We are a regional education authority and equip secondary schools by public tender. Pupils are to build a programmable quadcopter from a kit, fly it by handset, and write missions that it flies on its own.

1. We need 200 kits a year. Handsets and chargers are bought separately.
2. Pupils build it and open it again with hand tools. Parts broken in a crash are changed at school, so keep the kinds of spare few.
3. It runs pupils' programs on board, holds its position in a sports hall and outdoors, sends live forward video to the pilot, and gives programs a view of the ground.
4. Programs are loaded by USB with the flight battery out. The rotors must then be unable to start.
5. It takes the packs that schools already own: lithium-polymer, four cells, 14.8 V, 2,800 mAh, 105 x 32 x 33 mm, 260 g, with an XT90 plug. One pull must cut all power.
6. It flies for 15 minutes on a pack, without a load.
7. It weighs about 800 g ready to fly, pack included.
8. It lifts 350 g, gripper included, and bears three times that load's weight in a hard climb. Our grippers need four M3 threads on a 20 mm square, 3 mm deep, and a four-way JST GH socket giving 5 V, 0.75 A and one control signal.
9. With its guard on it fits a locker space of 400 x 400 x 120 mm.
10. The guard fends off a brush against a wall or net on the rotors' outer sides. If the aircraft lands upside down, it must not rest on propellers or battery.
11. It is used in the dry at 0 to 40 °C, and also stands switched on while pupils prepare.
12. The maker is a small model-aircraft workshop. It assembles by hand and will have no moulds or press tools made for this product.

---

**What the rotors must lift**

1. **Weight.** A piece-by-piece estimate gives about 975 g with pack and wires, already above the 800 g asked. With 350 g of load that is 1.325 kg, so each rotor hovers at 1.325 × 9.81 / 4 = 3.25 N. I want twice that, 6.5 N, for control. The load pulls on the belly with 0.35 × 9.81 × 3 = 10.3 N in a hard climb.

2. **Five-inch rotors.** The discs measure 127 mm and stand at x = ±104, y = ±90. They begin 40 mm from the centreline, outside the 39 mm half-width of the body, so no blade passes over it. Six-inch rotors with the same clearances would make the aircraft 352 + 4 × 12.7 = 403 mm wide, which misses the locker.

3. **Direct drive.** A 2,400 rpm/V motor gives 60 / (2π × 2400) = 0.004 N m per ampere, which is 0.06 N m at its rated 15 A and 0.12 at its 30 A peak. I estimate 0.025 N m for 200 g of thrust. Laden hover then needs 0.025 × 331 / 200 = 0.041 N m, and double thrust needs 0.083 for short spells. No reducer is needed. Two 4 x 9 x 4 bearings carry the shaft. Full thrust is estimated at 900 g, or 9 N, per rotor.

**Two tubes and a closed box**

4. **Cross tubes.** Each 10 x 10 x 1 mm tube of 6063-T6 carries two motors, so their bending moments balance through it.
   - Four separate arms would each need a central joint for 9 × 104 = 940 N mm.
   - A one-piece plate frame is lost when one arm breaks. An arm 20 mm wide and 4 mm thick has 20 × 4³ / 12 = 107 mm⁴, against the tube's 492.
   - The most stressed tube section is at the body bolts, x = ±24, where holes leave about 290 mm⁴. There full thrust gives 9 × 80 × 5.5 / 290 = 14 MPa. A hard landing at three times the laden weight, on two feet, puts about 20 N on each foot and gives 20 × 77 × 5.5 / 290 = 29 MPa. Both are far below yield, about 170 MPa.
   - An 8 mm tube has a 6 mm bore, and the 6.2 mm holes that pass the screw heads would cut its side walls.

5. **Hull.** The tubes lie in saddles 10.4 mm wide, flush with the hull's top. The deck closes the hull above and the main board closes it below, so the box resists twist between the tubes. The board stack sets the 23 mm depth: the computer sits on 16 mm standoffs, and its USB socket ends 20.6 mm above the board.

6. **Deck.** This is 2 mm phenolic laminate, stiffer than polycarbonate and transparent to radio. Twelve screws hold it, with pairs on both sides of each tube.

**Guard and legs that pupils can replace**

7. **Bows, not rings.** Full rings on two tiers would weigh about 4 × 440 × 7.5 × (4 + 2) × 0.0012 = 95 g. Bows on the outer sides only, 143 mm long, weigh 31 g. The posts stand 5 mm outside the blade tips. The lower guards, which carry them, are 4 mm thick and the upper ones 2 mm. Flat plates can be turned over, so one lower and one upper guard serve all four corners.

8. **Upside-down landing.** Posts 40 mm long put the upper rails at 95 mm. The strap's buckle reaches 90.6 mm and the motor shafts 87 mm.

9. **Legs.** Two polycarbonate plates hold a nylon ball foot under each tube end. A printed filler inside the tube stops the leg bolts crushing its 1 mm walls.

**Power, eyes and radios**

10. **Supply.** The XT90 socket in the tail is the only way in for battery power, so pulling its plug cuts every rail. The board feeds four arms through 30 A fuses. Flight electronics have their own 5 V rail. The computer, video, satellite receiver and gripper share another, with a resettable fuse each. A transistor that only the battery turns on keeps USB power inside the computer, so the speed controllers stay dead.

11. **Cables.** Each speed controller is tied on its arm. Its 18 AWG pair and signal pair drop beside the hull and enter a notch 20 mm wide and 7.5 mm high. The shelf radios' leads have slack, so the deck lifts 65 mm before they need unplugging.

12. **Position and views.** An optical-flow sensor in the nose looks down ahead of a load, for use in halls. A satellite receiver serves outdoors. The computer's camera looks down through the board and belly cover. The pilot's camera tilts up 30°, because the aircraft flies nose-down. The video aerial stands on the tail, over 200 mm from the satellite receiver.

13. **Heat on the ground.** I estimate that the video transmitter, left on, would warm its shelf to 88 °C on a 40 °C day without airflow. The shelf is therefore ASA, which softens at about 95 °C. The other prints are PETG. Metal that hot burns fingers, so a transistor on the main board, driven by the flight controller, powers the transmitter only while the rotors turn. The pilot's picture starts with them.

**Making 200 kits without moulds**

- Hull, belly cover, cheeks, camera housing, radio shelf and fillers: filament printing, each laid so that its load presses layers together or its openings need no support.
- Deck, upper guards, links and leg plates: routed from 2 mm sheet, and lower guards from 4 mm, with inside corners of at least 1.5 mm radius.
- Tubes: sawn and drilled. Posts: sawn from rod, faced and drilled. Ball feet: turned.
- Main board and flight controller: four-layer boards. Battery pad and bumper: cut from self-adhesive sheet.
- Bought: motors, propellers, speed controllers, computer, cameras, radios, sensors, plugs and fasteners.

**Building it, and opening it again**

1. Take the hull, with its inserts melted in by the workshop, and fit the rangefinder and aerials.
2. Build the stack on the main board, and screw it under the hull with the belly cover.
3. Bolt in the tubes from above. Add lower guards and motors, then slide in the fillers and bolt on the legs.
4. Tie on the speed controllers, which come soldered to the motors, and push their plugs home in the hull's open bays.
5. Dress the deck with strap, camera, cheeks, shelf and radios, and plug the camera into the video transmitter. Plug in its two leads and the video aerial's coaxial lead, and screw it down.
6. Fit lower links, posts, propellers, upper guards and upper links, then the battery.

For service, twelve screws free the deck. A guard, leg or propeller comes off without opening the hull.

**The brief, need by need**

- No moulds: met, by the processes above. 200 a year: not shown until printing and assembly hours per kit are worked out.
- Few spares: met. Guards and legs need six kinds: two guard plates, link, post, leg plate and foot. Two propellers, the tube and the motor with its speed controller make ten.
- Hand tools: met. Loose inserts, loose XT30 plugs, and motor and camera leads as bought, would need a soldering iron at school. The workshop therefore melts in the inserts, solders each speed controller to its motor and its XT30 plug, and puts the video transmitter's second plug on the camera's lead, in kits and spares alike. The rangefinder's board has no socket in the model, so its lead must come soldered on too. A motor and its speed controller are one spare.
- Programs, position holding, video and ground view: provided, to be tested.
- USB loading with dead rotors: provided in the circuit for the computer, to be tested. Nothing shown stops the flight controller's own USB supply from reaching the arms back through the 5 V converter, so the main board needs a block there too.
- Schools' pack and one-pull isolation: met. The 105 mm pack has 130 mm of deck behind its bumper, and its plug feeds every rail.
- 15 minutes: missed. Hover takes an estimated 187 W, and 187 × 0.25 = 47 Wh exceeds the pack's 14.8 × 2.8 = 41 Wh. It lands with some charge left, so expect about 11.5 minutes, and clearly less with a load.
- About 800 g: missed, at an estimated 975 g. Losing 175 g would also give about 11.5 × (975 / 800)^1.5 = 15.5 minutes, but lighter motors alone can't save that. Will the authority accept 975 g, plus what longer legs add, and 11.5 minutes at best?
- 350 g load: motor torque suffices by estimate, thrust to be tested. In the belly cover, a bare rib would see 22 MPa at 10.3 N and the rim between its screws about 20, both below PETG's strength, about 45 MPa along the layers.
- Gripper threads and socket: met, with four M3 inserts 3 mm long on a 20 mm square and a four-way JST GH socket. The 0.75 A supply is to be tested warm.
- Locker: met, at 352 x 335 x 101.4 mm in 400 x 400 x 120.
- Guard: to be tested, and light. I estimate that with 2 mm lower guards, 6 to 11 N on an upper rail would bring a post to the blades. At 4 mm they are 2³ = 8 times as stiff, which makes that 8 × 6 = 48 N or more, less what posts, rails and screws give. It is meant for a light brush, not a crash or a hand, and it is open at nose and tail between the rotors. Carry the aircraft by its hull, and only with the battery unplugged, as the blades pass 12 mm outside the hull's walls. The flight controller starts the rotors only once they are armed from the handset, whatever a program asks.
- Upside down: to be tested. The screw heads on the end posts stand at 99.4 mm, 8.8 mm above the strap's buckle. Under an eighth of the weight, 1.2 N, a lower guard's spoke sags up to 1.2 × 67³ / (3 × 2300 × 48) = 1.1 mm, and 3.3 mm in a landing at three times the weight. A 2 mm spoke could sag 8.7 mm at rest, with only 6.8 mm above the buckle. A hard landing on a single corner bends the guard further and may still bring the buckle to the ground. That case must be worked out before release, and the posts lengthened or the spokes stiffened to suit.
- 0 to 40 °C: to be tested, above all the shelf in flight, and the PETG hull round the computer's 3 W while the aircraft stands switched on.

Two more trade-offs remain. The legs leave 23 mm under the belly cover, less at its screw heads. Landing with a deeper gripper is missed, so it must pick up and set down from the hover. Landing on it could tip the aircraft: I need the grippers' depth, and leg plates that clear it. The locker leaves 120 − 101.4 = 18.6 mm of height for longer legs. A gripper deeper than 23 + 18.6 = 41.6 mm therefore can't be landed on any legs that fit. The centre of mass lies an estimated 6 mm behind the rotors' middle, so the rear pair carries (90 + 6) / 180 = 53 % of the weight.

The model that follows doesn't have longer legs yet. Their length, the upside-down landing on one corner, the missing USB block and the authority's answer on weight and flight time hold up its release.

design.py (build123d, millimetres) builds the pieces and their assembly, and ends with product, the parts list, where each made piece names the folder of its shop programs. Its other words: bodies: what moves as one, the first standing still; joins: how the copies of a body hold; joints: a tree, each at 0 in the pose drawn; cables: drawn only; order: each copy with the way it comes from, and how far; show: about six seconds of the product at work; yearly: how many are made in a year; spec: the ratings, loads, sizes and flows of such a product; drives: what moves each axis; tools: tool points with their payload; balances: it walks, flies, swims or balances. Part 1 of 2:

FILE: design.py
"""Programmable educational quadcopter: H frame, four 5-inch rotors, two-tier guard. The nose points to -y."""

from math import cos, radians, sin, tan

from build123d import *


UP = (Align.CENTER, Align.CENTER, Align.MIN)
DOWN = (Align.CENTER, Align.CENTER, Align.MAX)
SIDES = (1, -1)
CORNERS = ((1, -1), (-1, -1), (-1, 1), (1, 1))  # signs of x and y: front left, front right, rear right, rear left
ROTORS = ("front left rotor", "front right rotor", "rear right rotor", "rear left rotor")

# Rotors
ROTOR_X, ROTOR_Y = 104, 90
ROTOR_SPIN = (-1, 1, -1, 1)  # 1 is anticlockwise from above
ROTOR_ANGLE = (46, -1, 36, -3)
LEAD_ANGLE = (135, 45, -45, 135)  # where each motor's leads leave it

# Holes
M2_CLEAR, M3_CLEAR = 2.4, 3.4
SMALL_PILOT, LARGE_PILOT = 1.8, 2.3  # for tapping screws 2.2 in print and 2.9 in nylon
INSERT_D, INSERT_L, INSERT_HOLE_L = 4, 4, 5.4
BOSS_D = 8
INSIDE_R = 1.5  # least inside corner of a routed plate
LEAD_IN = 0.4

# Cross tubes
TUBE, TUBE_WALL, TUBE_L = 10, 1, 238
TUBE_Z = 46
TUBE_TOP = TUBE_Z + TUBE / 2
TUBE_BOLT_X = 24  # through the tube's lower wall into the hull's saddles
TUBE_BOLTS = [(sx * TUBE_BOLT_X, sy * ROTOR_Y) for sx, sy in CORNERS]
ACCESS_D = 6.2  # passes the head of a motor screw or tube bolt
TUBE_BORE = TUBE - 2 * TUBE_WALL
FILLER_W, FILLER_H, FILLER_END = TUBE_BORE - 0.2, 6, 8  # passes under the motor screws' heads

# Routed plates
PLATE = 2
PLATE_TOP = TUBE_TOP + PLATE

# Guards: u runs outward from the rotor's axis, v away from the aircraft's middle
RAIL_W, SPOKE_W, EYE_D, SEAT_D, SEAT_HOLE = 7.5, 9, 10, 27, 7
GUARD_U, GUARD_V = 67, 72.5
END_POST, SIDE_POST = (0, GUARD_V), (GUARD_U, -28)
BOW = (END_POST, (25, GUARD_V), (GUARD_U, 33), SIDE_POST)
BOW_R = 14
LINK_HALF = ROTOR_Y + SIDE_POST[1]
LINK_IN, LINK_STRAIGHT, LINK_W = 34, 42, 7
POST_D, POST_L, POST_PILOT_L = 8, 40, 12
GUARD_T = 4  # the lower guard's, which holds the posts off the blades
GUARD_TOP = TUBE_TOP + GUARD_T
POST_TOP = GUARD_TOP + POST_L

# Legs: u runs outward from the foot, w up from the tube's axis
LEG_X, LEG_BOLT_PITCH = 101, 28
FOOT_D = 15
LEG_DROP = TUBE_Z - FOOT_D / 2
LEG_IN, LEG_OUT, LEG_TOP, LEG_BAR = -21, 18, 4, -5.5
LEG_TIP_R, LEG_FLANK = 4.5, 30
LEG_WINDOW = ((-4.5, LEG_BAR, INSIDE_R), (12, LEG_BAR, INSIDE_R), (10.5, -16, 25), (2, -30, INSIDE_R), (2, -16, 20))

# Deck and hull share one outline: x, y, corner radius
HULL_W, HULL_L, HULL_H, HULL_R, HULL_WALL = 56, 206, 23, 10, 1.8
HULL_Z = TUBE_TOP - HULL_H
HULL_LAYER = 0.25
NOSE_Y, TAIL_Y = -HULL_L / 2, HULL_L / 2
DECK_EDGE = ((20, NOSE_Y, 20), (36, -100, 5), (36, -78, 30), (39, -60, 30), (39, -31, 6), (HULL_W / 2, -6, 10),
             (HULL_W / 2, 68, 10), (31, 76, 10), (31, TAIL_Y, 5))
FRONT_WINDOW = ((28, -53, INSIDE_R), (28, -74, INSIDE_R), (31.5, -74, INSIDE_R), (36, -58, 3), (36, -53, INSIDE_R))
REAR_WINDOW = ((28, -40, INSIDE_R), (35.5, -40, INSIDE_R), (35.5, -31, 3), (28, -14, INSIDE_R))
BOSS_X, FRONT_BOSS_Y, REAR_BOSS_Y = 23.5, -42, 24
END_SCREW_X, END_SCREW_Y, SADDLE_SCREW_Y = 19.5, 99, 80
DECK_SCREWS = [(s * x, y) for x, y in ((END_SCREW_X, -END_SCREW_Y), (31, -SADDLE_SCREW_Y), (35.3, -46), (BOSS_X, REAR_BOSS_Y),
                                       (BOSS_X, SADDLE_SCREW_Y), (END_SCREW_X, END_SCREW_Y)) for s in SIDES]
END_SCREWS = [(sx * END_SCREW_X, sy * END_SCREW_Y) for sx, sy in CORNERS]
NOSE_SCREWS = END_SCREWS[:2]
COVER_SCREWS = END_SCREWS[2:] + [(s * BOSS_X, y) for y in (FRONT_BOSS_Y, REAR_BOSS_Y) for s in SIDES]
BOARD_SCREWS = NOSE_SCREWS + COVER_SCREWS
VENT_Y, VENT_L, VENT_W, VENT_PITCH = -52, 24, 4, 9
GUSSET_TOP, GUSSET_R = 31, 10
POCKET_X, POCKET_DEPTH = 32, 8  # the keel of the pockets under the deck's windows
SADDLE_PLAY, SADDLE_X, SADDLE_Y = 0.4, TUBE_BOLT_X - BOSS_D / 2, 82
WIRE_NOTCH_Y, WIRE_NOTCH_W, WIRE_NOTCH_H = 83, 20, 7.5
LEAD_SLOT_Y, LEAD_SLOT_W, LEAD_SLOT_H = -36, 3.6, 7.1
RECESS_Z, RECESS_MOUTH, RECESS_FLOOR, RECESS_DEPTH = 44, (22, 12.5), (15, 5.5), 3.5
RECESS_WINDOW, RECESS_PAD = (9.5, 3.3), (26, 18)
BREATHER_Z, BREATHER_D = 36, 1.6
USB_WINDOW = (13, 9.5)  # passes a Micro-B plug's 10.6 x 8.5 grip or a USB-C plug's 12.4 x 6.5
GRIPPER_NOTCH = (10.5, 6)  # round the gripper's socket
BOOT_AT, BOOT_HOLE = (-16, 5.5), 3  # over the flight controller's boot button
TAIL_NOTCH = (21.5, 10.7)

# Cheeks, camera housing and radio shelf: y, height above the deck, corner radius
CHEEK_GAP, CHEEK_T, CHEEK_H = 33, 6, 29.5
CHEEK_X = (CHEEK_GAP + CHEEK_T) / 2
CHEEK_EDGE = ((-94, 0, 0.8), (-8, 0, 1.5), (-24, CHEEK_H, 12), (-73, CHEEK_H, 6), (-78, 21.5, 4), (-89, 17, 6))
SHELF_H = 20.5
CHEEK_WINDOW = ((-71, 6, 3), (-48, 6, 3), (-48, 16, 3), (-67, 16, 3))
CHEEK_SCREW_Y, PILOT_L = (-77, -24), 9
CHEEK_SCREWS = [(s * CHEEK_X, y) for s in SIDES for y in CHEEK_SCREW_Y]
ARCH_Y, ARCH = -38, (10, 6)  # passes a radio's lead with its plug on, six-way JST GH 8.75 x 4.15
DRIVER_D = 4.5  # way for a screwdriver
BATTERY_FRONT = -27
BUMPER_W, BUMPER_H, BUMPER_T = 30, 26, 3  # foam before the battery
BULKHEAD_H, BULKHEAD_T, BULKHEAD_FOOT = 28, 3, 20
BULKHEAD_Y = BATTERY_FRONT - BUMPER_T
TENON_L, TENON_PLAY = 10, 0.4
TENON_Y = BULKHEAD_Y - TENON_L / 2
SHELF_FRONT, SHELF_SHOULDER, TONGUE_W = -71, -48, 20
HOUSING_W = CHEEK_GAP - 0.4
HOUSING_WING = ((-92, 0), (-69, 0), (-69, 16), (-77, 21))
HOUSING_BOSS, HOUSING_BOSS_W = ((-94.5, 0), (-77, 0), (-77, 21), (-88, 19.5), (-94.5, 16)), 19
HOUSING_SCREWS = [(s * 12, CHEEK_SCREW_Y[0]) for s in SIDES]
HOUSING_PASSAGE, HOUSING_LIP_Y = (4, 12.5), -74.5  # heights of the lead passage, and the blunt start of its roof
CAMERA, CAMERA_L, CAMERA_PLAY, CAMERA_PIVOT = 14, 13, 0.4, 4
CAMERA_Y, CAMERA_H, CAMERA_TILT = -89.5, 16, 30
CAMERA_SEAT_X, CAMERA_THREAD_L = 9, 4.5
LENS_D, LENS_L, GLASS_D = 12, 6.5, 8

# Battery
BATTERY_W, BATTERY_L, BATTERY_H, BATTERY_R = 32, 105, 33, 3
BATTERY_Y = BATTERY_FRONT + BATTERY_L / 2
PAD_W, PAD_L, PAD_T = 28, 90, 1
STRAP_Y, STRAP_W, STRAP_T = 42, 20, 1.2
STRAP_SLOT = (STRAP_W + 4, 3)
BATTERY_END = BATTERY_Y + BATTERY_L / 2
XH_PITCH, XH_PLUG, XH_H = 2.5, (14.8, 7.5, 4.2), 5  # JST XH balance plug, five ways

# Motor 2306: four M3 holes on a 16 mm circle, of which the two along the tube are used; M5 propeller shaft
MOTOR_HOLE_R, MOTOR_FOOT_H, MOTOR_LUG_R, MOTOR_LUG_W, MOTOR_HUB_D = 8, 3.5, 11.5, 6, 15
MOTOR_TUBE_D, MOTOR_TUBE_H, MOTOR_SHOULDER_D = 10.6, 14, 7.6
MOTOR_LEAD_R, MOTOR_LEAD_Z, MOTOR_SLEEVE = 17, 2.4, (5.8, 2.6)
BEARING_BORE, BEARING_D, BEARING_W, BEARING_RING = 4, 9, 4, 5.6  # 684ZZ
BEARING_Z = (2.2, MOTOR_TUBE_H - BEARING_W)
STATOR_D, STATOR_H, STATOR_Z, STATOR_TEETH, YOKE_D = 23, 6, 6.5, 12, 13
TOOTH_W, TOOTH_TIP, SLOT_GAP, COIL_T = 1.6, 0.8, 1.2, 0.85
AIR_GAP, MAGNETS, MAGNET_H, MAGNET_GAP = 0.25, 14, 7, 1
BELL_D, BELL_BORE, BELL_Z, BELL_RIM, BELL_CHAMFER = 28, 26.6, 4.5, 15.8, 1.3
SEAT_Z, PROP_SEAT_D, SHAFT_D, SHAFT_TOP = 18, 11, 5, 32

# Propeller 5 x 3.5, three blades: radius, leading edge, trailing edge, blade angle, thickness
HUB_D, HUB_H = 14, 6.5
BLADE = ((4.5, 2.8, -2.8, 30, 2.6), (10, 3.6, -4, 27, 2), (16, 5.2, -6.8, 24, 1.6), (25, 6.9, -7.7, 21, 1.4), (35, 8, -6.6, 19, 1.2),
         (45, 8.3, -3.8, 17, 1), (53, 7.5, -1.7, 15, 0.9), (59, 5.4, -0.6, 14, 0.8), (62, 3.1, -0.4, 13, 0.7), (63.4, 1.1, -0.1, 13, 0.5))
BLADE_CAMBER = 0.04
PROP_NUT_AF, PROP_NUT_FLANGE, PROP_NUT_HEX, PROP_NUT_H = 8, 10.5, 5.4, 7

# Speed controllers and ties
ESC_X, ESC_BOARD, ESC_BOARD_Z = 61, (26, 12, 1), 2.2
SLEEVE_L, SLEEVE_W, SLEEVE_H, SLEEVE_R, SLEEVE_T = 32, 13.4, 6.4, 1.6, 0.3
TIE_X, TIE_W, TIE_T, TIE_HEAD = (52, 68), 2.5, 0.9, (4.7, 5, 3.6)
BUNDLE_W = 5.2  # spare motor lead beside a rear arm
RADIO_TIE_Y, RADIO_TIE_LIFT = -45, 1

# Main board
BOARD_W, BOARD_R, BOARD_T, BOARD_HOLE = 60, 11, 1.6, 3.2
BOARD_Z = HULL_Z - BOARD_T
FC, FC_R, FC_PITCH, FC_HOLE = 37, 3, 30.5, 4  # the 30.5 mm stack pattern
FC_SCREWS = [(sx * FC_PITCH / 2, sy * FC_PITCH / 2) for sx, sy in CORNERS]
FC_STANDOFF, GROMMET_D, GROMMET_FLANGE = 4, 6.2, 2.2
FC_Z = HULL_Z + FC_STANDOFF + GROMMET_FLANGE
FC_USB_Z = FC_Z + BOARD_T + 1.45
PI_BOARD, PI_PITCH, PI_HOLE, PI_STANDOFF = (30, 65, 1.4), (23, 58), 2.7, 16  # Raspberry Pi Zero hole pattern
PI_SCREWS = [(sx * PI_PITCH[0] / 2, sy * PI_PITCH[1] / 2) for sx, sy in CORNERS]
PI_Z = HULL_Z + PI_STANDOFF
PI_TOP = PI_Z + PI_BOARD[2]
PI_USB_Y, PI_USB, PI_PORT = 9, (7.5, 9, 3.2), (8, 4, 3)  # USB-C socket; supply and serial port
FLOW_Y, FLOW_BOARD, FLOW_PITCH, FLOW_WINDOW, FLOW_HOLE = -90, (22, 14, 1.2), 17, (10, 7), 2.2  # in the nose, clear of a load
FLOW_SCREWS = [(s * FLOW_PITCH / 2, FLOW_Y) for s in SIDES]
DOWN_Y, DOWN_BOARD, DOWN_LENS, DOWN_WINDOW = -39, (14, 12, 1), (8, 8, 4.4), (9, 9)  # the computer's camera
BOARD_WINDOWS = ((FLOW_Y, FLOW_WINDOW), (DOWN_Y, DOWN_WINDOW))
GRIPPER_PITCH = 20  # the 20 mm stack pattern, M3
GRIPPER_SCREWS = [(sx * GRIPPER_PITCH / 2, sy * GRIPPER_PITCH / 2) for sx, sy in CORNERS]
MAIN_BOARD_HOLES = ((BOARD_SCREWS + FC_SCREWS, BOARD_HOLE), (PI_SCREWS, PI_HOLE), (FLOW_SCREWS, FLOW_HOLE))
RX_Y, RX_BOARD = 38, (18, 11, 1.2)
AERIAL_Z, AERIAL_L, AERIAL_D, AERIAL_BARB = 41.5, 58, 2.6, 0.4
VIDEO_AERIAL_X, VIDEO_AERIAL_Z, VIDEO_AERIAL_L, VIDEO_AERIAL_HEAD = 13.3, 37, 50, (12, 9)
TOF_BOARD, TOF_CHIP = (20, 12, 1.2), (6, 2.8, 1.8)
TOF_Y = NOSE_Y + RECESS_DEPTH + HULL_WALL
VTX_X, VTX_Y, VTX = -3, -43, (19, 18, CHEEK_H - SHELF_H - PLATE)
GPS_Y, GPS = -62, (24, 18, 7)
GPS_LEAD_Y, GPS_SLOT = -61, 4
VTX_PLUG, VTX_PLUG_Y = (3.5, 7, 4), -38
VTX_COAX_Y, VTX_COAX_H, VTX_COAX_SOCKET = -50, 4.5, (2, 1.2)  # U.FL

# Belly cover, under all of the board that carries battery voltage
COVER_FRONT, COVER_H, COVER_FLOOR, COVER_RIM, COVER_RIB = -72, 3, 0.8, 2, 1.3
COVER_RIB_X, COVER_RIB_Y = 7, (-GRIPPER_PITCH / 2, GRIPPER_PITCH / 2, 40, 70)
COVER_Z = BOARD_Z - COVER_H

# Sockets: x, y and turn about z; at 0 an XT socket opens to +y, a JST or ribbon socket to -y
XT30_PITCH, XT30_W, XT30_H, XT30_BODY, XT30_NOSE, XT30_MATED = 5, 10, 5.2, 8, 14, 21
XT30_X, XT30_Y = 17, 50
XT30_AT = [(sx * XT30_X, sy * XT30_Y, 90 - 90 * sy) for sx, sy in CORNERS]
XT90_PITCH, XT90_W, XT90_H, XT90_BODY, XT90_DEPTH, XT90_GRIP = 10.9, 20.9, 10.3, 24.6, 11, 11
XT90_AT = (0, TAIL_Y - XT90_BODY, 0)
XT30_HOLE, XT90_HOLE = 1.9, 3.8
PLUG_GRIP = 0.02
GH_PITCH, GH_H, GH_BACK, GH_MOUTH, GH_MATED = 1.25, 4.2, 1.6, 2.4, 5
GH_Z = HULL_Z + GH_H / 2
ROW_PITCH = 11.5  # what is plugged in the hull stands in rows in its two open bays
FRONT_ROWS, REAR_ROWS = [-49.5 - k * ROW_PITCH for k in range(3)], [46 + k * ROW_PITCH for k in range(2)]
SIGNAL_AT = [(sx * 8.4, FRONT_ROWS[2], 0) if sy < 0 else (sx * 4, REAR_ROWS[1], 180) for sx, sy in CORNERS]
PORT_AT = {"flow": (0, FRONT_ROWS[2], 0), "receiver": (-20, 36.5, 90), "computer": (20, 36.5, 270), "range": (0, FRONT_ROWS[1], 0), "video": (0, FRONT_ROWS[0], 0)}
NAVIGATION_AT, GRIPPER_AT = (0, REAR_ROWS[0], 180), (-26, 0, 270)
RIBBON_AT, FC_RIBBON_AT = (0, 16.5, 180), (0, 12.5, 180)
RIBBON_W, RIBBON_H, RIBBON_BACK, RIBBON_MOUTH = 15, 2, 1.2, 4.4  # 24 ways at 0.5 mm


def rounded(corners):
    """A sketch of a polygon given as x, y and corner radius."""
    with BuildSketch() as shape:
        Polygon(*[corner[:2] for corner in corners])
        for x, y, radius in corners:
            if radius:
                fillet(shape.vertices().sort_by_distance((x, y, 0))[0], radius)
    return shape.sketch if shape.sketch.faces()[0].normal_at().Z > 0 else rounded(corners[::-1])


def mirrored(corners):
    return tuple((-x, y, radius) for x, y, radius in reversed(corners))


def deck_outline():
    return rounded(DECK_EDGE + mirrored(DECK_EDGE))


def deck_windows():
    with BuildSketch() as windows:
        for window in (FRONT_WINDOW, REAR_WINDOW):
            add(rounded(window))
            add(rounded(mirrored(window)))
    return windows.sketch


def rail(points, width):
    """A sketch of a strip along a bent line, with an eye at each end."""
    with BuildLine() as middle:
        FilletPolyline(*points, radius=BOW_R)
    with BuildSketch() as strip:
        SlotArc(middle.wire(), width)
        with Locations(points[0], points[-1]):
            Circle(EYE_D / 2)
    return strip.sketch


def inside_corners(sketch):
    """The vertices at which the outline turns sharply into the material."""
    face = sketch.faces()[0]
    found = []
    for vertex in face.vertices():
        at = Vector(vertex)
        ways = [e.tangent_at(0) if (e @ 0 - at).length < 1e-4 else -e.tangent_at(1)
                for e in face.edges() if min((e @ 0 - at).length, (e @ 1 - at).length) < 1e-4]
        if len(ways) == 2 and (ways[0] + ways[1]).length > 0.02 and not face.is_inside(at + (ways[0] + ways[1]).normalized() * 0.1):
            found.append(vertex)
    return found


# Made pieces

def make_cross_tube():
    with BuildPart() as tube:
        with BuildSketch(Plane.YZ):
            Rectangle(TUBE, TUBE)
            Rectangle(TUBE - 2 * TUBE_WALL, TUBE - 2 * TUBE_WALL, mode=Mode.SUBTRACT)
        extrude(amount=TUBE_L / 2, both=True)
        with BuildSketch(Plane.XZ):
            with GridLocations(2 * LEG_X, 0, 2, 1), GridLocations(LEG_BOLT_PITCH, 0, 2, 1):
                Circle(M3_CLEAR / 2)
        extrude(amount=TUBE, both=True, mode=Mode.SUBTRACT)
        with GridLocations(2 * TUBE_BOLT_X, 0, 2, 1):
            Cylinder(M3_CLEAR / 2, TUBE, align=DOWN, mode=Mode.SUBTRACT)
            Cylinder(ACCESS_D / 2, TUBE, align=UP, mode=Mode.SUBTRACT)
        with GridLocations(2 * ROTOR_X, 0, 2, 1), GridLocations(2 * MOTOR_HOLE_R, 0, 2, 1):
            Cylinder(M3_CLEAR / 2, TUBE, align=UP, mode=Mode.SUBTRACT)
            Cylinder(ACCESS_D / 2, TUBE, align=DOWN, mode=Mode.SUBTRACT)
    return tube.part


def make_tube_filler():  # keeps the leg bolts from crushing the tube
    with BuildPart() as filler:
        with BuildSketch():
            with Locations((0, (FILLER_H - TUBE_BORE) / 2)):
                RectangleRounded(LEG_BOLT_PITCH + FILLER_END, FILLER_H, LEAD_IN)
            with Locations((0, -M3_CLEAR / 2)):  # a bolt lies in each corner
                RectangleRounded(LEG_BOLT_PITCH + M3_CLEAR, TUBE_BORE, M3_CLEAR / 2, align=(Align.CENTER, Align.MIN), mode=Mode.SUBTRACT)
        extrude(amount=FILLER_W / 2, both=True)
        with Locations(Plane.XZ), Locations(*[(end * (ROTOR_X - LEG_X + s * MOTOR_HOLE_R), 0) for s in SIDES for end in SIDES]):
            Hole(M3_CLEAR / 2)  # a key's way to both motor screws, whichever end goes in first
    return filler.part


def make_lower_guard():
    with BuildPart() as guard:
        with BuildSketch() as plan:
            add(rail(BOW, RAIL_W))
            Circle(SEAT_D / 2)
            for u, v in (END_POST, SIDE_POST):
                SlotCenterPoint((u / 2, v / 2), (u, v), SPOKE_W)
            corners = inside_corners(plan.sketch)
            fillet([c for c in corners if Vector(c).length < SEAT_D], 4 * INSIDE_R)
            fillet(inside_corners(plan.sketch), 2 * INSIDE_R)
        extrude(amount=GUARD_T)
        Hole(SEAT_HOLE / 2)
        with PolarLocations(MOTOR_HOLE_R, 2):
            Hole(M3_CLEAR / 2)
        with Locations(END_POST, SIDE_POST):
            Hole(M3_CLEAR / 2)
    return guard.part


def railing(points, width):
    with BuildPart() as strip:
        with BuildSketch() as plan:
            add(rail(points, width))
            fillet(inside_corners(plan.sketch), 4 * INSIDE_R)
        extrude(amount=PLATE)
        with Locations(points[0], points[-1]):
            Hole(M3_CLEAR / 2)
    return strip.part


def make_upper_guard():
    return railing(BOW, RAIL_W)


def make_guard_link():
    return railing(((0, -LINK_HALF), (-LINK_IN, -LINK_STRAIGHT / 2), (-LINK_IN, LINK_STRAIGHT / 2), (0, LINK_HALF)), LINK_W)


def make_guard_post():
    with BuildPart() as post:
        Cylinder(POST_D / 2, POST_L, align=UP)
        chamfer(post.edges().filter_by(GeomType.CIRCLE), LEAD_IN)
        with Locations(Plane.XY.offset(POST_L), -Plane.XY):
            Hole(LARGE_PILOT / 2, POST_PILOT_L)
            with Locations((0, 0, -POST_PILOT_L)):
                Cone(0, LARGE_PILOT / 2, LARGE_PILOT / 2 / tan(radians(118 / 2)), align=DOWN, mode=Mode.SUBTRACT)  # the drill's point
    return post.part


def make_leg_plate():
    apex = -LEG_DROP - LEG_TIP_R / tan(radians(LEG_FLANK / 2))
    knee = apex + (LEG_OUT + LEG_TIP_R) / tan(radians(LEG_FLANK))
    with BuildPart() as leg:
        with BuildSketch() as plan:
            add(rounded(((LEG_IN, LEG_TOP, 2), (LEG_IN, LEG_BAR, 1), (-LEG_TIP_R, LEG_BAR, 14), (-LEG_TIP_R, apex, LEG_TIP_R),
                         (LEG_OUT, knee, 50), (LEG_OUT, LEG_TOP, 3))))
            add(rounded(LEG_WINDOW), mode=Mode.SUBTRACT)
        extrude(amount=PLATE)
        with Locations((-LEG_BOLT_PITCH / 2, 0), (LEG_BOLT_PITCH / 2, 0), (0, -LEG_DROP)):
            Hole(M3_CLEAR / 2)
    return leg.part


def make_ball_foot():
    with BuildPart() as foot:
        with BuildSketch(Plane.XZ):
            Circle(FOOT_D / 2)
            with Locations((M3_CLEAR / 2, 0)):
                Rectangle(FOOT_D, TUBE, align=(Align.MIN, Align.CENTER), mode=Mode.INTERSECT)
        revolve()
    return foot.part


def make_deck():
    with BuildPart() as deck:
        with BuildSketch():
            add(deck_outline())
            add(deck_windows(), mode=Mode.SUBTRACT)
            with Locations(*[(s * (BATTERY_W + STRAP_T + 0.8) / 2, STRAP_Y) for s in SIDES]):
                SlotOverall(*STRAP_SLOT, rotation=90, mode=Mode.SUBTRACT)
            with Locations((0, VENT_Y)), GridLocations(VENT_PITCH, 0, 3, 1):
                SlotOverall(VENT_L, VENT_W, rotation=90, mode=Mode.SUBTRACT)
            with Locations((0, BULKHEAD_Y - BULKHEAD_T / 2)):
                SlotCenterToCenter(BULKHEAD_FOOT, BULKHEAD_T + TENON_PLAY, mode=Mode.SUBTRACT)  # for the bulkhead's foot
        extrude(amount=PLATE)
        with Locations(*DECK_SCREWS):
            Hole(M3_CLEAR / 2)
        with Locations(*HOUSING_SCREWS, *CHEEK_SCREWS):
            Hole(M2_CLEAR / 2)
        with Locations(BOOT_AT):
            Hole(BOOT_HOLE / 2)
    return deck.part


def window_pockets():
    """The pockets under the deck's windows; their floors are troughs, which print without support."""
    with BuildPart() as pockets:
        with BuildSketch(Plane.XZ):
            with GridLocations(2 * POCKET_X, 0, 2, 1):
                RegularPolygon(POCKET_DEPTH, 4)
        extrude(amount=HULL_L / 2, both=True)
        extrude(deck_windows(), amount=-POCKET_DEPTH, mode=Mode.INTERSECT)
    return pockets.part


def make_hull():
    band_z = HULL_H - TUBE
    slot_w = TUBE + SADDLE_PLAY
    pad_depth = -NOSE_Y - ROTOR_Y - slot_w / 2
    nose = Plane.XZ.offset(-NOSE_Y).shift_origin((0, NOSE_Y, RECESS_Z - HULL_Z))
    with BuildPart() as hull:
        # the blend under the band, and the band that takes the tubes
        with BuildSketch(Plane.XZ.offset(-DECK_EDGE[4][1])):
            with Locations((0, band_z - GUSSET_R)):
                Rectangle(2 * GUSSET_TOP, GUSSET_R + 1, align=(Align.CENTER, Align.MIN))
                with GridLocations(2 * GUSSET_TOP, 0, 2, 1):
                    Circle(GUSSET_R, mode=Mode.SUBTRACT)
        extrude(amount=HULL_L / 2)
        extrude(deck_outline(), amount=HULL_H, mode=Mode.INTERSECT)
        with BuildSketch(Plane.XY.offset(band_z)):
            add(deck_outline())
        extrude(amount=TUBE)
        with BuildSketch():
            RectangleRounded(HULL_W, HULL_L, HULL_R)
        extrude(amount=band_z)
        # the room inside, less saddles and bosses
        with BuildSketch():
            RectangleRounded(HULL_W - 2 * HULL_WALL, HULL_L - 2 * HULL_WALL, HULL_R - HULL_WALL)
            with Locations(*[(sx * HULL_W / 2, sy * HULL_L / 2) for sx, sy in CORNERS]):
                RectangleRounded(HULL_W - 2 * SADDLE_X, HULL_L - 2 * SADDLE_Y, 1, mode=Mode.SUBTRACT)
                RectangleRounded(HULL_W - 2 * END_SCREW_X + BOSS_D, 2 * pad_depth - 0.4, BOSS_D / 4, mode=Mode.SUBTRACT)
            with Locations(*[(s * (BOSS_X + BOSS_D / 2), y) for y in (FRONT_BOSS_Y, REAR_BOSS_Y) for s in SIDES]):
                SlotOverall(2 * BOSS_D, BOSS_D, mode=Mode.SUBTRACT)
        extrude(amount=HULL_H, mode=Mode.SUBTRACT)
        with BuildSketch(Plane.XY.offset(HULL_H)):
            with Locations(*[(s * BOSS_X, SADDLE_SCREW_Y) for s in SIDES]):
                Circle(BOSS_D / 2)
        extrude(amount=-POCKET_DEPTH)
        with Locations((0, NOSE_Y, HULL_H)):
            Box(RECESS_PAD[0], pad_depth, RECESS_PAD[1], align=(Align.CENTER, Align.MIN, Align.MAX))
        with Locations((0, 0, HULL_H)):
            add(window_pockets(), mode=Mode.SUBTRACT)
        # saddles, which square and carry the tubes, and the notches for their leads
        with BuildSketch(Plane.YZ):
            with Locations((-ROTOR_Y, HULL_H), (ROTOR_Y, HULL_H)):
                Rectangle(slot_w, 2 * TUBE)
                Trapezoid(slot_w + 4 * LEAD_IN, 2 * LEAD_IN, 45, rotation=180)
            with Locations((-WIRE_NOTCH_Y, 0), (WIRE_NOTCH_Y, 0)):
                RectangleRounded(WIRE_NOTCH_W, 2 * WIRE_NOTCH_H, 2)
        extrude(amount=HULL_W, both=True, mode=Mode.SUBTRACT)
        with Locations(*[(s * (HULL_W + TUBE) / 2, -ROTOR_Y, band_z) for s in SIDES]):
            Box(TUBE, slot_w, TUBE, mode=Mode.SUBTRACT)  # the front floors end at the wall
        with Locations(*[(s * HULL_W / 2, LEAD_SLOT_Y, HULL_H) for s in SIDES]):
            Box(3 * HULL_WALL, LEAD_SLOT_W, LEAD_SLOT_H, align=DOWN, mode=Mode.SUBTRACT)
        with BuildSketch(Plane.YZ):
            with Locations((0, FC_USB_Z - HULL_Z)):
                RectangleRounded(*USB_WINDOW, 2)
        extrude(amount=HULL_W, mode=Mode.SUBTRACT)
        with BuildSketch(Plane.YZ):
            with Locations((PI_USB_Y, HULL_H)):
                RectangleRounded(USB_WINDOW[0], 2 * USB_WINDOW[1], 2)
            with Locations((GRIPPER_AT[1], 0)):
                RectangleRounded(GRIPPER_NOTCH[0], 2 * GRIPPER_NOTCH[1], 1)
        extrude(amount=-HULL_W, mode=Mode.SUBTRACT)
        # nose: the rangefinder's recess, window and pocket, and the barometer's breather
        with BuildSketch(nose):
            Rectangle(*RECESS_MOUTH)
        with BuildSketch(nose.offset(-RECESS_DEPTH)):
            Rectangle(*RECESS_FLOOR)
        loft(mode=Mode.SUBTRACT)
        with BuildSketch(nose):
            Rectangle(*RECESS_WINDOW)
            with Locations((0, BREATHER_Z - RECESS_Z)):
                Circle(BREATHER_D / 2)
        extrude(amount=-pad_depth, mode=Mode.SUBTRACT)
        with Locations((0, TOF_Y, 0)):
            Box(TOF_BOARD[0] + 0.6, pad_depth, HULL_H, align=(Align.CENTER, Align.MIN, Align.MIN), mode=Mode.SUBTRACT)
        # tail: the battery socket's notch and the aerials' holes
        with BuildSketch(Plane.XZ.offset(-TAIL_Y)):
            Rectangle(TAIL_NOTCH[0], 2 * TAIL_NOTCH[1])
            with Locations((0, AERIAL_Z - HULL_Z), (VIDEO_AERIAL_X, VIDEO_AERIAL_Z - HULL_Z)):
                Circle(AERIAL_D / 2)
        extrude(amount=2 * HULL_WALL, mode=Mode.SUBTRACT)
        with Locations(*[(x, y, HULL_H) for x, y in DECK_SCREWS]):
            Hole(INSERT_D / 2, INSERT_HOLE_L)
        with Locations(*[(x, y, band_z) for x, y in TUBE_BOLTS]):
            Cylinder(INSERT_D / 2, band_z - WIRE_NOTCH_H + 1, align=DOWN, mode=Mode.SUBTRACT)
            Box(INSERT_D, slot_w, HULL_LAYER, align=DOWN, mode=Mode.SUBTRACT)  # two steps, over which the floor is bridged round its hole
            Box(INSERT_D, INSERT_D, 2 * HULL_LAYER, align=DOWN, mode=Mode.SUBTRACT)
        with Locations(*BOARD_SCREWS):
            Cylinder(INSERT_D / 2, INSERT_HOLE_L, align=UP, mode=Mode.SUBTRACT)
    return hull.part


def make_cheek():
    with BuildPart() as cheek:
        with BuildSketch():
            add(rounded(CHEEK_EDGE))
            add(rounded(CHEEK_WINDOW), mode=Mode.SUBTRACT)
            with Locations((TENON_Y, SHELF_H + (PLATE - TENON_PLAY) / 2)):
                Rectangle(TENON_L + TENON_PLAY, PLATE + TENON_PLAY, mode=Mode.SUBTRACT)
            with Locations((RADIO_TIE_Y, SHELF_H + RADIO_TIE_LIFT)):  # so high that the tie lifts the shelf's tenons tight
                Rectangle(TIE_W + 1, TIE_T + 1 + RADIO_TIE_LIFT, align=(Align.CENTER, Align.MAX), mode=Mode.SUBTRACT)
            with Locations((ARCH_Y, 0)):
                RectangleRounded(ARCH[0], 2 * ARCH[1], 1.5, mode=Mode.SUBTRACT)
            with Locations((CAMERA_Y + CAMERA_PIVOT * cos(radians(CAMERA_TILT)), CAMERA_H - CAMERA_PIVOT * sin(radians(CAMERA_TILT)))):
                Circle(DRIVER_D / 2, mode=Mode.SUBTRACT)
        extrude(amount=CHEEK_T / 2, both=True)
        with Locations(Plane.XZ), Locations(*[(y, 0) for y in CHEEK_SCREW_Y]):
            Hole(SMALL_PILOT / 2, PILOT_L)
    return cheek.part


def make_camera_housing():
    camera = Plane(Pos(0, CAMERA_Y, CAMERA_H) * Rot(-CAMERA_TILT, 0, 0))
    with BuildPart() as housing:
        with BuildSketch(Plane.YZ):
            Polygon(*HOUSING_WING)
        extrude(amount=HOUSING_W / 2, both=True)
        with BuildSketch(Plane.YZ):
            Polygon(*HOUSING_BOSS)
        extrude(amount=HOUSING_BOSS_W / 2, both=True)
        with Locations(camera):
            Box(CAMERA + CAMERA_PLAY, 2 * (CAMERA_L + 1), CAMERA + CAMERA_PLAY, mode=Mode.SUBTRACT)
            with Locations((0, CAMERA_PIVOT, 0)):
                Cylinder(M2_CLEAR / 2, HOUSING_W, rotation=(0, 90, 0), mode=Mode.SUBTRACT)
            with Locations(*[Plane((s * CAMERA_SEAT_X, CAMERA_PIVOT, 0), z_dir=(s, 0, 0)) for s in SIDES]):
                Cylinder(DRIVER_D / 2, HOUSING_W / 2, align=UP, mode=Mode.SUBTRACT)
        with Locations((0, CAMERA_Y + CAMERA_L / 2, HOUSING_PASSAGE[0])):
            Box(CAMERA - 4, 2 * CAMERA_L, HOUSING_PASSAGE[1] - HOUSING_PASSAGE[0], align=(Align.CENTER, Align.MIN, Align.MIN), mode=Mode.SUBTRACT)
        with Locations((0, HOUSING_LIP_Y, HOUSING_PASSAGE[1])):
            Box(CAMERA - 4, CAMERA_L / 2, 4, align=(Align.CENTER, Align.MAX, Align.CENTER), mode=Mode.SUBTRACT)
        with Locations(*HOUSING_SCREWS):
            Cylinder(SMALL_PILOT / 2, PILOT_L, align=UP, mode=Mode.SUBTRACT)
    return housing.part


def make_radio_shelf():  # with the bulkhead that stops the battery, tenoned into both cheeks and the deck
    shoulder, tenon = CHEEK_GAP / 2, CHEEK_GAP / 2 + CHEEK_T - 0.5
    edge = ((TONGUE_W / 2, SHELF_FRONT, 2), (TONGUE_W / 2, SHELF_SHOULDER, 2), (shoulder, SHELF_SHOULDER, 1), (shoulder, BULKHEAD_Y - TENON_L, 0),
            (tenon, BULKHEAD_Y - TENON_L, 1), (tenon, BULKHEAD_Y, 0))
    with BuildPart() as shelf:
        with BuildSketch(Plane.XY.offset(SHELF_H)):
            add(rounded(edge + mirrored(edge)))
            SlotCenterPoint((0, SHELF_FRONT), (0, GPS_LEAD_Y), GPS_SLOT, mode=Mode.SUBTRACT)  # open, so that the receiver's lead is laid in
        extrude(amount=PLATE)
        with BuildSketch(Plane.XZ.offset(-BULKHEAD_Y)):
            with Locations((0, BULKHEAD_H / 2)):
                RectangleRounded(CHEEK_GAP - TENON_PLAY, BULKHEAD_H, 2)
            RectangleRounded(BULKHEAD_FOOT, 2 * PLATE - TENON_PLAY, LEAD_IN)
        extrude(amount=BULKHEAD_T)
    return shelf.part


def make_battery_bumper():
    with BuildPart() as bumper:
        with BuildSketch():
            RectangleRounded(BUMPER_W, BUMPER_H, 2)
        extrude(amount=BUMPER_T)
    return bumper.part


def make_battery_pad():
    with BuildPart() as pad:
        with BuildSketch():
            RectangleRounded(PAD_W, PAD_L, 3)
        extrude(amount=PAD_T)
    return pad.part


def make_main_board():
    with BuildPart() as board:
        with BuildSketch():
            RectangleRounded(BOARD_W, HULL_L, BOARD_R)
            for y, window in BOARD_WINDOWS:
                with Locations((0, y)):
                    RectangleRounded(*window, 1, mode=Mode.SUBTRACT)
        extrude(amount=BOARD_T)
        with Locations(*GRIPPER_SCREWS):
            Hole(BOARD_HOLE / 2)  # room for the tips of a gripper's screws
        for places, d in MAIN_BOARD_HOLES:
            with Locations(*places):
                Hole(d / 2)
        for sockets, pitch, d in ((XT30_AT, XT30_PITCH, XT30_HOLE), ([XT90_AT], XT90_PITCH, XT90_HOLE)):
            with Locations(*[at[:2] for at in sockets]), GridLocations(pitch, 0, 2, 1):
                Hole(d / 2)
    return board.part


def make_belly_cover():  # insulates the board's underside and carries a gripper
    length, middle = TAIL_Y - COVER_FRONT, (TAIL_Y + COVER_FRONT) / 2
    with BuildPart() as cover:
        with BuildSketch():
            with Locations((0, middle)):
                RectangleRounded(HULL_W, length, HULL_R)
        extrude(amount=COVER_H)
        # the room for solder joints and screw heads, less ribs and bosses
        with BuildSketch(Plane.XY.offset(COVER_FLOOR)):
            with Locations((0, middle)):
                RectangleRounded(HULL_W - 2 * COVER_RIM, length - 2 * COVER_RIM, HULL_R - COVER_RIM)
            with Locations(*[(0, y) for y in COVER_RIB_Y]):
                Rectangle(HULL_W, COVER_RIB, mode=Mode.SUBTRACT)
            with Locations(*[(s * COVER_RIB_X, COVER_FRONT) for s in SIDES]):
                Rectangle(COVER_RIB, COVER_RIB_Y[-1] - COVER_FRONT, align=(Align.CENTER, Align.MIN), mode=Mode.SUBTRACT)
            with Locations(*COVER_SCREWS, *GRIPPER_SCREWS):
                Circle(BOSS_D / 2, mode=Mode.SUBTRACT)
        extrude(amount=COVER_H, mode=Mode.SUBTRACT)
        with BuildSketch():
            with Locations((0, DOWN_Y)):
                RectangleRounded(*DOWN_WINDOW, 1)
        extrude(amount=COVER_H, mode=Mode.SUBTRACT)
        with Locations(*COVER_SCREWS):
            Hole(M3_CLEAR / 2)
        with Locations(*GRIPPER_SCREWS):
            Hole(INSERT_D / 2)
    return cover.part


def make_flight_controller():
    with BuildPart() as board:
        with BuildSketch():
            RectangleRounded(FC, FC, FC_R)
        extrude(amount=BOARD_T)
        with Locations(*FC_SCREWS):
            Hole(FC_HOLE / 2)
    return board.part


# Bought: the motor

def make_motor_base():
    with BuildPart() as base:
        with BuildSketch() as plan:
            Circle(MOTOR_HUB_D / 2)
            SlotOverall(2 * MOTOR_LUG_R, MOTOR_LUG_W)
            SlotOverall(2 * MOTOR_LUG_R, MOTOR_LUG_W, rotation=90)
        extrude(amount=MOTOR_FOOT_H)
        Cylinder(MOTOR_TUBE_D / 2, MOTOR_TUBE_H, align=UP)
        with BuildSketch(Plane.YZ.rotated((0, 0, 45)).offset(MOTOR_TUBE_D / 2)):
            with Locations((0, MOTOR_LEAD_Z)):
                SlotOverall(*MOTOR_SLEEVE)  # the sleeve over the three leads
        extrude(amount=MOTOR_LEAD_R - MOTOR_TUBE_D / 2)
        Hole(MOTOR_SHOULDER_D / 2)
        Cylinder(BEARING_D / 2, BEARING_Z[0] + BEARING_W, align=UP, mode=Mode.SUBTRACT)
        with Locations((0, 0, MOTOR_TUBE_H)):
            Hole(BEARING_D / 2, BEARING_W)
        with PolarLocations(MOTOR_HOLE_R, 4):
            Hole(1.5)
    return base.part


def make_motor_stator():
    with BuildPart() as stator:
        with BuildSketch(Plane.XY.offset(STATOR_Z)):
            Circle(STATOR_D / 2)
            Circle(STATOR_D / 2 - TOOTH_TIP, mode=Mode.SUBTRACT)
            with PolarLocations(STATOR_D / 2, STATOR_TEETH, 180 / STATOR_TEETH):
                Rectangle(4 * TOOTH_TIP, SLOT_GAP, mode=Mode.SUBTRACT)
            with PolarLocations(0, STATOR_TEETH):
                Rectangle(STATOR_D / 2 - TOOTH_TIP / 2, TOOTH_W, align=(Align.MIN, Align.CENTER))
            Circle(YOKE_D / 2)
            Circle(MOTOR_TUBE_D / 2, mode=Mode.SUBTRACT)
        extrude(amount=STATOR_H)
    return stator.part


def make_motor_winding():
    inner, outer = YOKE_D / 2 + 0.2, STATOR_D / 2 - TOOTH_TIP - 0.2
    with BuildPart() as coil:
        with BuildSketch(Plane.YZ.offset(inner)):
            with Locations((0, STATOR_Z + STATOR_H / 2)):
                SlotOverall(STATOR_H + TOOTH_W + 2 * COIL_T, TOOTH_W + 2 * COIL_T, rotation=90)
                Rectangle(TOOTH_W, STATOR_H, mode=Mode.SUBTRACT)
        extrude(amount=outer - inner)
    with BuildPart() as winding:
        with BuildSketch(Plane.XY.offset(STATOR_Z - COIL_T)):
            Circle(inner + 1.5)
            Circle(inner + 0.5, mode=Mode.SUBTRACT)
        extrude(amount=-1.2)  # the wires from coil to coil
        with PolarLocations(0, STATOR_TEETH):
            add(coil.part)
    return winding.part


def ring(outside, bore, height):
    with BuildPart() as part:
        Cylinder(outside / 2, height, align=UP)
        Hole(bore / 2)
    return part.part


def make_bearing_outer_ring():
    return ring(BEARING_D, BEARING_RING + 0.2, BEARING_W)


def make_bearing_inner_ring():
    return ring(BEARING_RING, BEARING_BORE, BEARING_W)


def make_motor_bell():
    bore, hub = BELL_BORE / 2, PROP_SEAT_D / 2
    with BuildPart() as bell:
        with BuildSketch(Plane.XZ):
            Polygon((bore, BELL_Z), (BELL_D / 2, BELL_Z), (BELL_D / 2, BELL_RIM - BELL_CHAMFER), (BELL_D / 2 - BELL_CHAMFER, BELL_RIM),
                    (hub + 6, BELL_RIM), (hub, SEAT_Z - 0.8), (hub, SEAT_Z), (SHAFT_D / 2, SEAT_Z), (SHAFT_D / 2, MOTOR_TUBE_H + 0.5),
                    (hub - 1, MOTOR_TUBE_H + 0.5), (hub, BELL_RIM - 0.3), (hub + 6, BELL_RIM - 1.3), (bore, BELL_RIM - 2.3))
        revolve()
        with BuildSketch(Plane.XY.offset(MOTOR_TUBE_H - 0.4)):
            with PolarLocations(8.7, 3):
                Ellipse(2.9, 5)
            with PolarLocations(9, 3, 60):
                Ellipse(2.8, 2.4)
        extrude(amount=SEAT_Z, mode=Mode.SUBTRACT)
        with Locations((0, 0, BELL_RIM + 2.2)), PolarLocations(BELL_D / 2, 3, 60):
            Cylinder(3.2, 5, rotation=(0, 90, 0), mode=Mode.SUBTRACT)  # scallops in the rim
    return bell.part


def make_motor_magnets():
    with BuildPart() as magnets:
        with BuildSketch(Plane.XY.offset(STATOR_Z + (STATOR_H - MAGNET_H) / 2)):
            Circle(BELL_BORE / 2 - 0.2)
            with PolarLocations(STATOR_D / 2, MAGNETS):
                Rectangle(4, MAGNET_GAP, mode=Mode.SUBTRACT)
            Circle(STATOR_D / 2 + AIR_GAP, mode=Mode.SUBTRACT)
        extrude(amount=MAGNET_H)
        with BuildSketch(Plane.XY.offset(STATOR_Z + (STATOR_H - MAGNET_H) / 2)):
            Circle(BELL_BORE / 2)
            Circle(BELL_BORE / 2 - 0.3, mode=Mode.SUBTRACT)  # the bond to the bell
        extrude(amount=MAGNET_H)
    return magnets.part


def make_motor_shaft():
    with BuildPart() as shaft:
        with Locations((0, 0, BEARING_Z[0])):
            Cylinder(BEARING_BORE / 2, MOTOR_TUBE_H - BEARING_Z[0], align=UP)
            Cylinder(1.25, 5, align=UP, mode=Mode.SUBTRACT)
        with Locations((0, 0, MOTOR_TUBE_H)):
            Cylinder(SHAFT_D / 2, SHAFT_TOP - MOTOR_TUBE_H, align=UP)
        chamfer(shaft.edges().group_by(Axis.Z)[-1], LEAD_IN)
    return shaft.part


def make_motor_shaft_screw():
    with BuildPart() as screw:
        with Locations((0, 0, BEARING_Z[0])):
            Cylinder(1.25, 4, align=UP)
            Cylinder(BEARING_RING / 2, 1.5, align=DOWN)
        with BuildSketch():
            RegularPolygon(0.75, 6, major_radius=False)
        extrude(amount=BEARING_Z[0] - 0.3, mode=Mode.SUBTRACT)
    return screw.part


def make_anticlockwise_propeller():
    with BuildPart() as blade:
        for radius, leading, trailing, angle, thick in BLADE:
            half = (leading - trailing) / 2 / cos(radians(angle))
            middle = (leading + trailing) / 2
            turns = [radians(a) for a in range(0, 360, 30)]
            with BuildSketch(Plane.YZ.offset(radius)):
                with BuildLine():
                    Spline(*[Vector(half * cos(t), thick / 2 * sin(t) * (1 + 0.3 * cos(t)) + 2 * half * BLADE_CAMBER * (sin(t) ** 2 - 0.5)).rotate(Axis.Z, angle)
                             + Vector(middle, HUB_H / 2 + middle * tan(radians(angle))) for t in turns], periodic=True)
                make_face()
        loft()
    with BuildPart() as propeller:
        Cylinder(HUB_D / 2, HUB_H, align=UP)
        fillet(propeller.edges().filter_by(GeomType.CIRCLE), 0.5)
        with PolarLocations(0, 3):
            add(blade.part)
        Hole(SHAFT_D / 2 + 0.05)
    return propeller.part


def make_clockwise_propeller():
    with BuildPart() as propeller:
        add(mirror(make_anticlockwise_propeller(), about=Plane.XZ, mode=Mode.PRIVATE))
    return propeller.part


def make_propeller_nut():
    with BuildPart() as nut:
        with BuildSketch():
            RegularPolygon(PROP_NUT_AF / 2, 6, major_radius=False)
        extrude(amount=PROP_NUT_HEX)
        Cylinder(PROP_NUT_AF / 2 - 0.1, PROP_NUT_H, align=UP)
        fillet(nut.edges().group_by(Axis.Z)[-1], 0.9)
        Cylinder(PROP_NUT_FLANGE / 2, 0.9, align=UP)
        with Locations((0, 0, 0.9)):
            Cone(PROP_NUT_FLANGE / 2, PROP_NUT_AF / 2 - 0.2, 0.8, align=UP)
        Hole(SHAFT_D / 2)
    return nut.part


# Bought: electrics

def make_speed_controller():
    with BuildPart() as esc:
        with Locations((0, 0, ESC_BOARD_Z)):
            Box(*ESC_BOARD, align=UP)
            with GridLocations(7, 5, 3, 2):
                Box(5.5, 4, ESC_BOARD_Z - SLEEVE_T, align=DOWN)  # six transistors
        with Locations((0, 0, ESC_BOARD_Z + ESC_BOARD[2])):
            with Locations((6, 0)):
                Box(5, 5, 1, align=UP)  # processor
            with Locations((-3, 0)), GridLocations(2.6, 6, 3, 2):
                Box(1.8, 3.2, SLEEVE_H - SLEEVE_T - ESC_BOARD_Z - ESC_BOARD[2], align=UP)  # capacitors
            with Locations((ESC_BOARD[0] / 2 - 1.5, 0)), GridLocations(0, 2.4, 1, 3):
                Box(3, 1.8, 1.6, align=UP)  # phase terminals
            with Locations((1.5 - ESC_BOARD[0] / 2, 0)):
                Box(3, 8, 1.6, align=UP)  # supply and signal terminals
    return esc.part


def make_controller_sleeve():
    stations = ((-SLEEVE_L / 2, 0.9), (-ESC_BOARD[0] / 2, 0), (ESC_BOARD[0] / 2, 0), (SLEEVE_L / 2, 0.9))  # x, how far it has shrunk
    with BuildPart() as sleeve:
        for wall, mode in ((0, Mode.ADD), (SLEEVE_T, Mode.SUBTRACT)):
            for x, shrunk in stations:
                with BuildSketch(Plane.YZ.offset(x)):
                    with Locations((0, (SLEEVE_H + shrunk) / 2)):
                        RectangleRounded(SLEEVE_W - 2 * (wall + shrunk), SLEEVE_H - 2 * wall - 1.4 * shrunk, SLEEVE_R - wall)
            loft(ruled=True, mode=mode)
    return sleeve.part


def band(corners, thickness):
    """A sketch of a closed band round a polygon."""
    with BuildSketch() as loop:
        add(rounded(corners))
        offset(amount=thickness)
        add(rounded(corners), mode=Mode.SUBTRACT)
    return loop.sketch


def arm_tie(bundle):
    side = ((TUBE / 2, -TUBE, 0), (SLEEVE_W / 2, 0.5, SLEEVE_R), (SLEEVE_W / 2, SLEEVE_H, SLEEVE_R))
    spare = ((-SLEEVE_W / 2, SLEEVE_H, SLEEVE_R), (-TUBE / 2 - bundle, 3, SLEEVE_R), (-TUBE / 2 - bundle, -TUBE - 0.01, 1))
    with BuildPart() as tie:
        with BuildSketch(Plane.YZ):
            add(band(side + (spare if bundle else mirrored(side)), TIE_T))
        extrude(amount=TIE_W / 2, both=True)
        with Locations((0, TUBE / 2 - 1, -TUBE - 0.3)):
            Box(*TIE_HEAD, align=DOWN)
    return tie.part


def make_front_arm_tie():
    return arm_tie(0)


def make_rear_arm_tie():
    return arm_tie(BUNDLE_W)


def make_radio_tie():
    half, high = CHEEK_GAP / 2 + CHEEK_T, CHEEK_H - SHELF_H
    side = ((CHEEK_GAP / 2, 0, 0), (half, RADIO_TIE_LIFT, 0), (half, high, 0))
    with BuildPart() as tie:
        with BuildSketch(Plane.XZ):
            add(band(side + mirrored(side), TIE_T))
        extrude(amount=TIE_W / 2, both=True)
        with Locations((half + 0.3, 0, high + TIE_T)):
            Box(TIE_HEAD[1], TIE_HEAD[0], TIE_HEAD[2], align=(Align.MIN, Align.CENTER, Align.MAX))
    return tie.part


def make_battery():
    with BuildPart() as battery:
        Box(BATTERY_W, BATTERY_L, BATTERY_H, align=UP)
        fillet(battery.edges(), BATTERY_R)
    return battery.part


def make_balance_plug():
    with BuildPart() as plug:
        Box(*XH_PLUG, align=(Align.CENTER, Align.MIN, Align.CENTER))
        with Locations(Plane.XZ), GridLocations(XH_PITCH, 0, 5, 1):
            Box(1, 1, XH_PLUG[1] / 2, align=DOWN, mode=Mode.SUBTRACT)
    return plug.part


def make_battery_strap():
    half, top = BATTERY_W / 2, PLATE + PAD_T + BATTERY_H
    with BuildPart() as strap:
        with BuildSketch(Plane.XZ):
            add(band(((-half, 0, 0.4), (half, 0, 0.4), (half, top, BATTERY_R), (-half, top, BATTERY_R)), STRAP_T))
            with Locations((-1, top + STRAP_T - 0.2)):
                RectangleRounded(BATTERY_W - 3 * BATTERY_R, STRAP_T, 0.5, align=(Align.CENTER, Align.MIN))  # the end, laid back on itself
            with Locations((half / 2, top + STRAP_T + 1)):
                SlotOverall(6, 2.8)  # the buckle
        extrude(amount=STRAP_W / 2, both=True)
    return strap.part

def make_camera():
    with BuildPart() as camera:
        with BuildSketch(Plane.XZ):
            RectangleRounded(CAMERA, CAMERA, 1)
        extrude(amount=-CAMERA_L)
        with BuildSketch(Plane.XZ):
            Circle(LENS_D / 2 - 1.5)
        extrude(amount=2)
        with BuildSketch(Plane.XZ.offset(2)):
            Circle(LENS_D / 2)
        extrude(amount=LENS_L - 2)
        fillet(camera.edges().group_by(Axis.Y)[0], 0.6)
        with Locations(Plane.XZ.offset(LENS_L)):
            CounterSinkHole(GLASS_D / 2, GLASS_D / 2 + 0.8, 2)
        for s in SIDES:
            with Locations(Plane((s * CAMERA / 2, CAMERA_PIVOT, 0), z_dir=(s, 0, 0))):
                Hole(1, CAMERA_THREAD_L)
    return camera.part


def make_camera_lens():
    with BuildPart() as lens:
        with BuildSketch():
            with BuildLine():
                Polyline((GLASS_D / 2, 1 - LENS_L), (GLASS_D / 2, 2 - LENS_L), (0, 2 - LENS_L), (0, -LENS_L))
                TangentArc((0, -LENS_L), (GLASS_D / 2, 1 - LENS_L), tangent=(1, 0))
            make_face()
        revolve(axis=Axis.Y)
    return lens.part


def module(board, parts, holes=(), hole_d=0):
    """A small bought board; parts are x, y and three sizes, and hang underneath where the last is negative."""
    with BuildPart() as unit:
        with BuildSketch():
            RectangleRounded(board[0], board[1], min(board[:2]) / 10)
        extrude(amount=board[2])
        for x, y, length, width, height in parts:
            with Locations((x, y, board[2] if height > 0 else 0)):
                Box(length, width, abs(height), align=UP if height > 0 else DOWN)
        for place in holes:
            with Locations(place):
                Hole(hole_d / 2)
    return unit.part


def make_computer():
    parts = ((0, -4, 15, 15, 1.4), (-1, 14, 12, 12, 1.8), (-1, -19, 13, 11.5, 1), (0, 2 - PI_BOARD[1] / 2, 16, 4, 1.2),  # processor, radio, flash, camera socket
             ((PI_USB[0] - PI_BOARD[0]) / 2, PI_USB_Y, *PI_USB), (0, (PI_BOARD[1] - PI_PORT[1]) / 2, *PI_PORT))
    return module(PI_BOARD, parts, PI_SCREWS, PI_HOLE)


def make_computer_camera():
    return module(DOWN_BOARD, ((0, 0, *DOWN_LENS[:2], -DOWN_LENS[2]), (0, 0, 12, 3, 2)))


def make_flow_sensor():
    return module(FLOW_BOARD, ((-2, 0, 5, 5, -1.5), (3, 0, 2.6, 4.6, -1.2), (0, -1, 9, 9, 1.6), (0, FLOW_BOARD[1] / 2 - 1.3, 6, 2.6, 2)),
                  [(x, 0) for x, y in FLOW_SCREWS], FLOW_HOLE)


def make_receiver():
    return module(RX_BOARD, ((2, -1, 9, 7, 1.6), (-7, 0, 4, 6, 2), (0, 4.2, 2.6, 2.6, 1.6)))


def make_rangefinder():
    return module(TOF_BOARD, ((0, 0, TOF_CHIP[0], TOF_CHIP[1], -TOF_CHIP[2]),))


def make_satellite_receiver():
    with BuildPart() as unit:
        Box(*GPS, align=UP)
        fillet(unit.edges().filter_by(Axis.Z), 3)
        fillet(unit.edges().group_by(Axis.Z)[-1], 2)  # its sleeve, shrunk over the patch aerial
    return unit.part


def make_video_transmitter():
    with BuildPart() as unit:
        Box(*VTX, align=UP)
        with Locations((0, 0, VTX[2])), GridLocations(3, 0, 5, 1):
            Box(1.2, VTX[1], 1.5, align=DOWN, mode=Mode.SUBTRACT)  # cooling fins
        with Locations(Plane((VTX[0] / 2, VTX_COAX_Y - VTX_Y, VTX_COAX_H), z_dir=(1, 0, 0))):
            Cylinder(VTX_COAX_SOCKET[0] / 2, VTX_COAX_SOCKET[1], align=UP)  # the aerial's socket
    return unit.part


def make_video_plug():
    with BuildPart() as plug:
        Box(*VTX_PLUG, align=(Align.MAX, Align.CENTER, Align.CENTER))
        chamfer(plug.edges().group_by(Axis.X)[0], 0.3)
    return plug.part


def aerial_stem():
    """The rubber stem that is pushed through the tail wall, with its barb."""
    with BuildPart() as stem:
        with Locations(Plane.XZ):
            Cylinder(AERIAL_D / 2 - 0.05, HULL_WALL + 0.05, align=UP)
        with Locations(Plane.XZ.offset(HULL_WALL + 0.05)):
            Cone(AERIAL_D / 2 + AERIAL_BARB, AERIAL_D / 2 - AERIAL_BARB, HULL_WALL, align=UP)
    return stem.part


def make_aerial():
    with BuildPart() as aerial:
        with Locations((0, AERIAL_D / 2, 0)):
            Cylinder(AERIAL_D / 2 - 0.3, AERIAL_L, rotation=(0, 90, 0))
            Box(8, AERIAL_D, AERIAL_D + 1)
        add(aerial_stem())
    return aerial.part


def make_video_aerial():
    with BuildPart() as aerial:
        with Locations((0, VIDEO_AERIAL_L, 0)):
            Cylinder(VIDEO_AERIAL_HEAD[0] / 2, VIDEO_AERIAL_HEAD[1])
        fillet(aerial.edges().filter_by(GeomType.CIRCLE), 2)
        with Locations(Plane.XZ):
            Cylinder(AERIAL_D / 2, VIDEO_AERIAL_L, align=DOWN)
            Cylinder(AERIAL_D / 2 + 2 * AERIAL_BARB, AERIAL_D, align=DOWN)
        add(aerial_stem())
    return aerial.part


def keyed(width, height, start, end, wall=0):
    """An XT connector's section, bevelled on its minus side, from y = start to end."""
    w, h, bevel = width / 2 - wall, height / 2 - wall, height / 4
    with BuildPart() as body:
        with BuildSketch(Plane.XZ.offset(-start)):
            with Locations((0, height / 2)):
                Polygon((w, h), (bevel - w, h), (-w, h - bevel), (-w, bevel - h), (bevel - w, -h), (w, -h))
        extrude(amount=start - end)
    return body.part


def make_xt30_socket():
    with BuildPart() as socket:
        with Locations((0, (XT30_BODY - 2) / 2)):
            Box(XT30_W, XT30_BODY + 2, XT30_H, align=UP)
        add(keyed(XT30_W, XT30_H, XT30_BODY, XT30_NOSE, 0.6))
    return socket.part


def make_xt30_plug():
    with BuildPart() as plug:
        add(keyed(XT30_W, XT30_H, XT30_BODY, XT30_MATED))
        add(keyed(XT30_W, XT30_H, XT30_BODY, XT30_NOSE, 0.6 + PLUG_GRIP), mode=Mode.SUBTRACT)
    return plug.part


def make_xt90_socket():
    with BuildPart() as socket:
        with Locations((0, (XT90_BODY - 2.6) / 2)):
            Box(XT90_W, XT90_BODY + 2.6, XT90_H, align=UP)
        add(keyed(XT90_W, XT90_H, XT90_BODY - XT90_DEPTH, XT90_BODY, 0.8 + PLUG_GRIP), mode=Mode.SUBTRACT)
    return socket.part


def make_xt90_plug():
    with BuildPart() as plug:
        add(keyed(XT90_W, XT90_H, XT90_BODY, XT90_BODY + XT90_GRIP))
        add(keyed(XT90_W, XT90_H, XT90_BODY - XT90_DEPTH, XT90_BODY, 0.8))
    return plug.part


def gh_plug(ways, narrower=0):
    with BuildPart() as plug:
        with Locations((0, GH_BACK - 0.8, GH_H / 2)):
            Box((ways + 1) * GH_PITCH - narrower, GH_MATED + GH_BACK - 0.8, GH_H - 1.4, align=(Align.CENTER, Align.MAX, Align.CENTER))
        with Locations((0, -GH_MATED, GH_H - 0.7)):
            Box(2 * GH_PITCH, GH_MATED - GH_MOUTH, 0.9, align=(Align.CENTER, Align.MIN, Align.MIN))  # the latch's tab
    return plug.part


def gh_socket(ways):
    with BuildPart() as socket:
        with Locations((0, GH_BACK)):
            Box(ways * GH_PITCH + 3.2, GH_BACK + GH_MOUTH, GH_H, align=(Align.CENTER, Align.MAX, Align.MIN))
        add(gh_plug(ways, 2 * PLUG_GRIP), mode=Mode.SUBTRACT)
    return socket.part


def make_signal_socket():
    return gh_socket(2)


def make_signal_plug():
    return gh_plug(2)
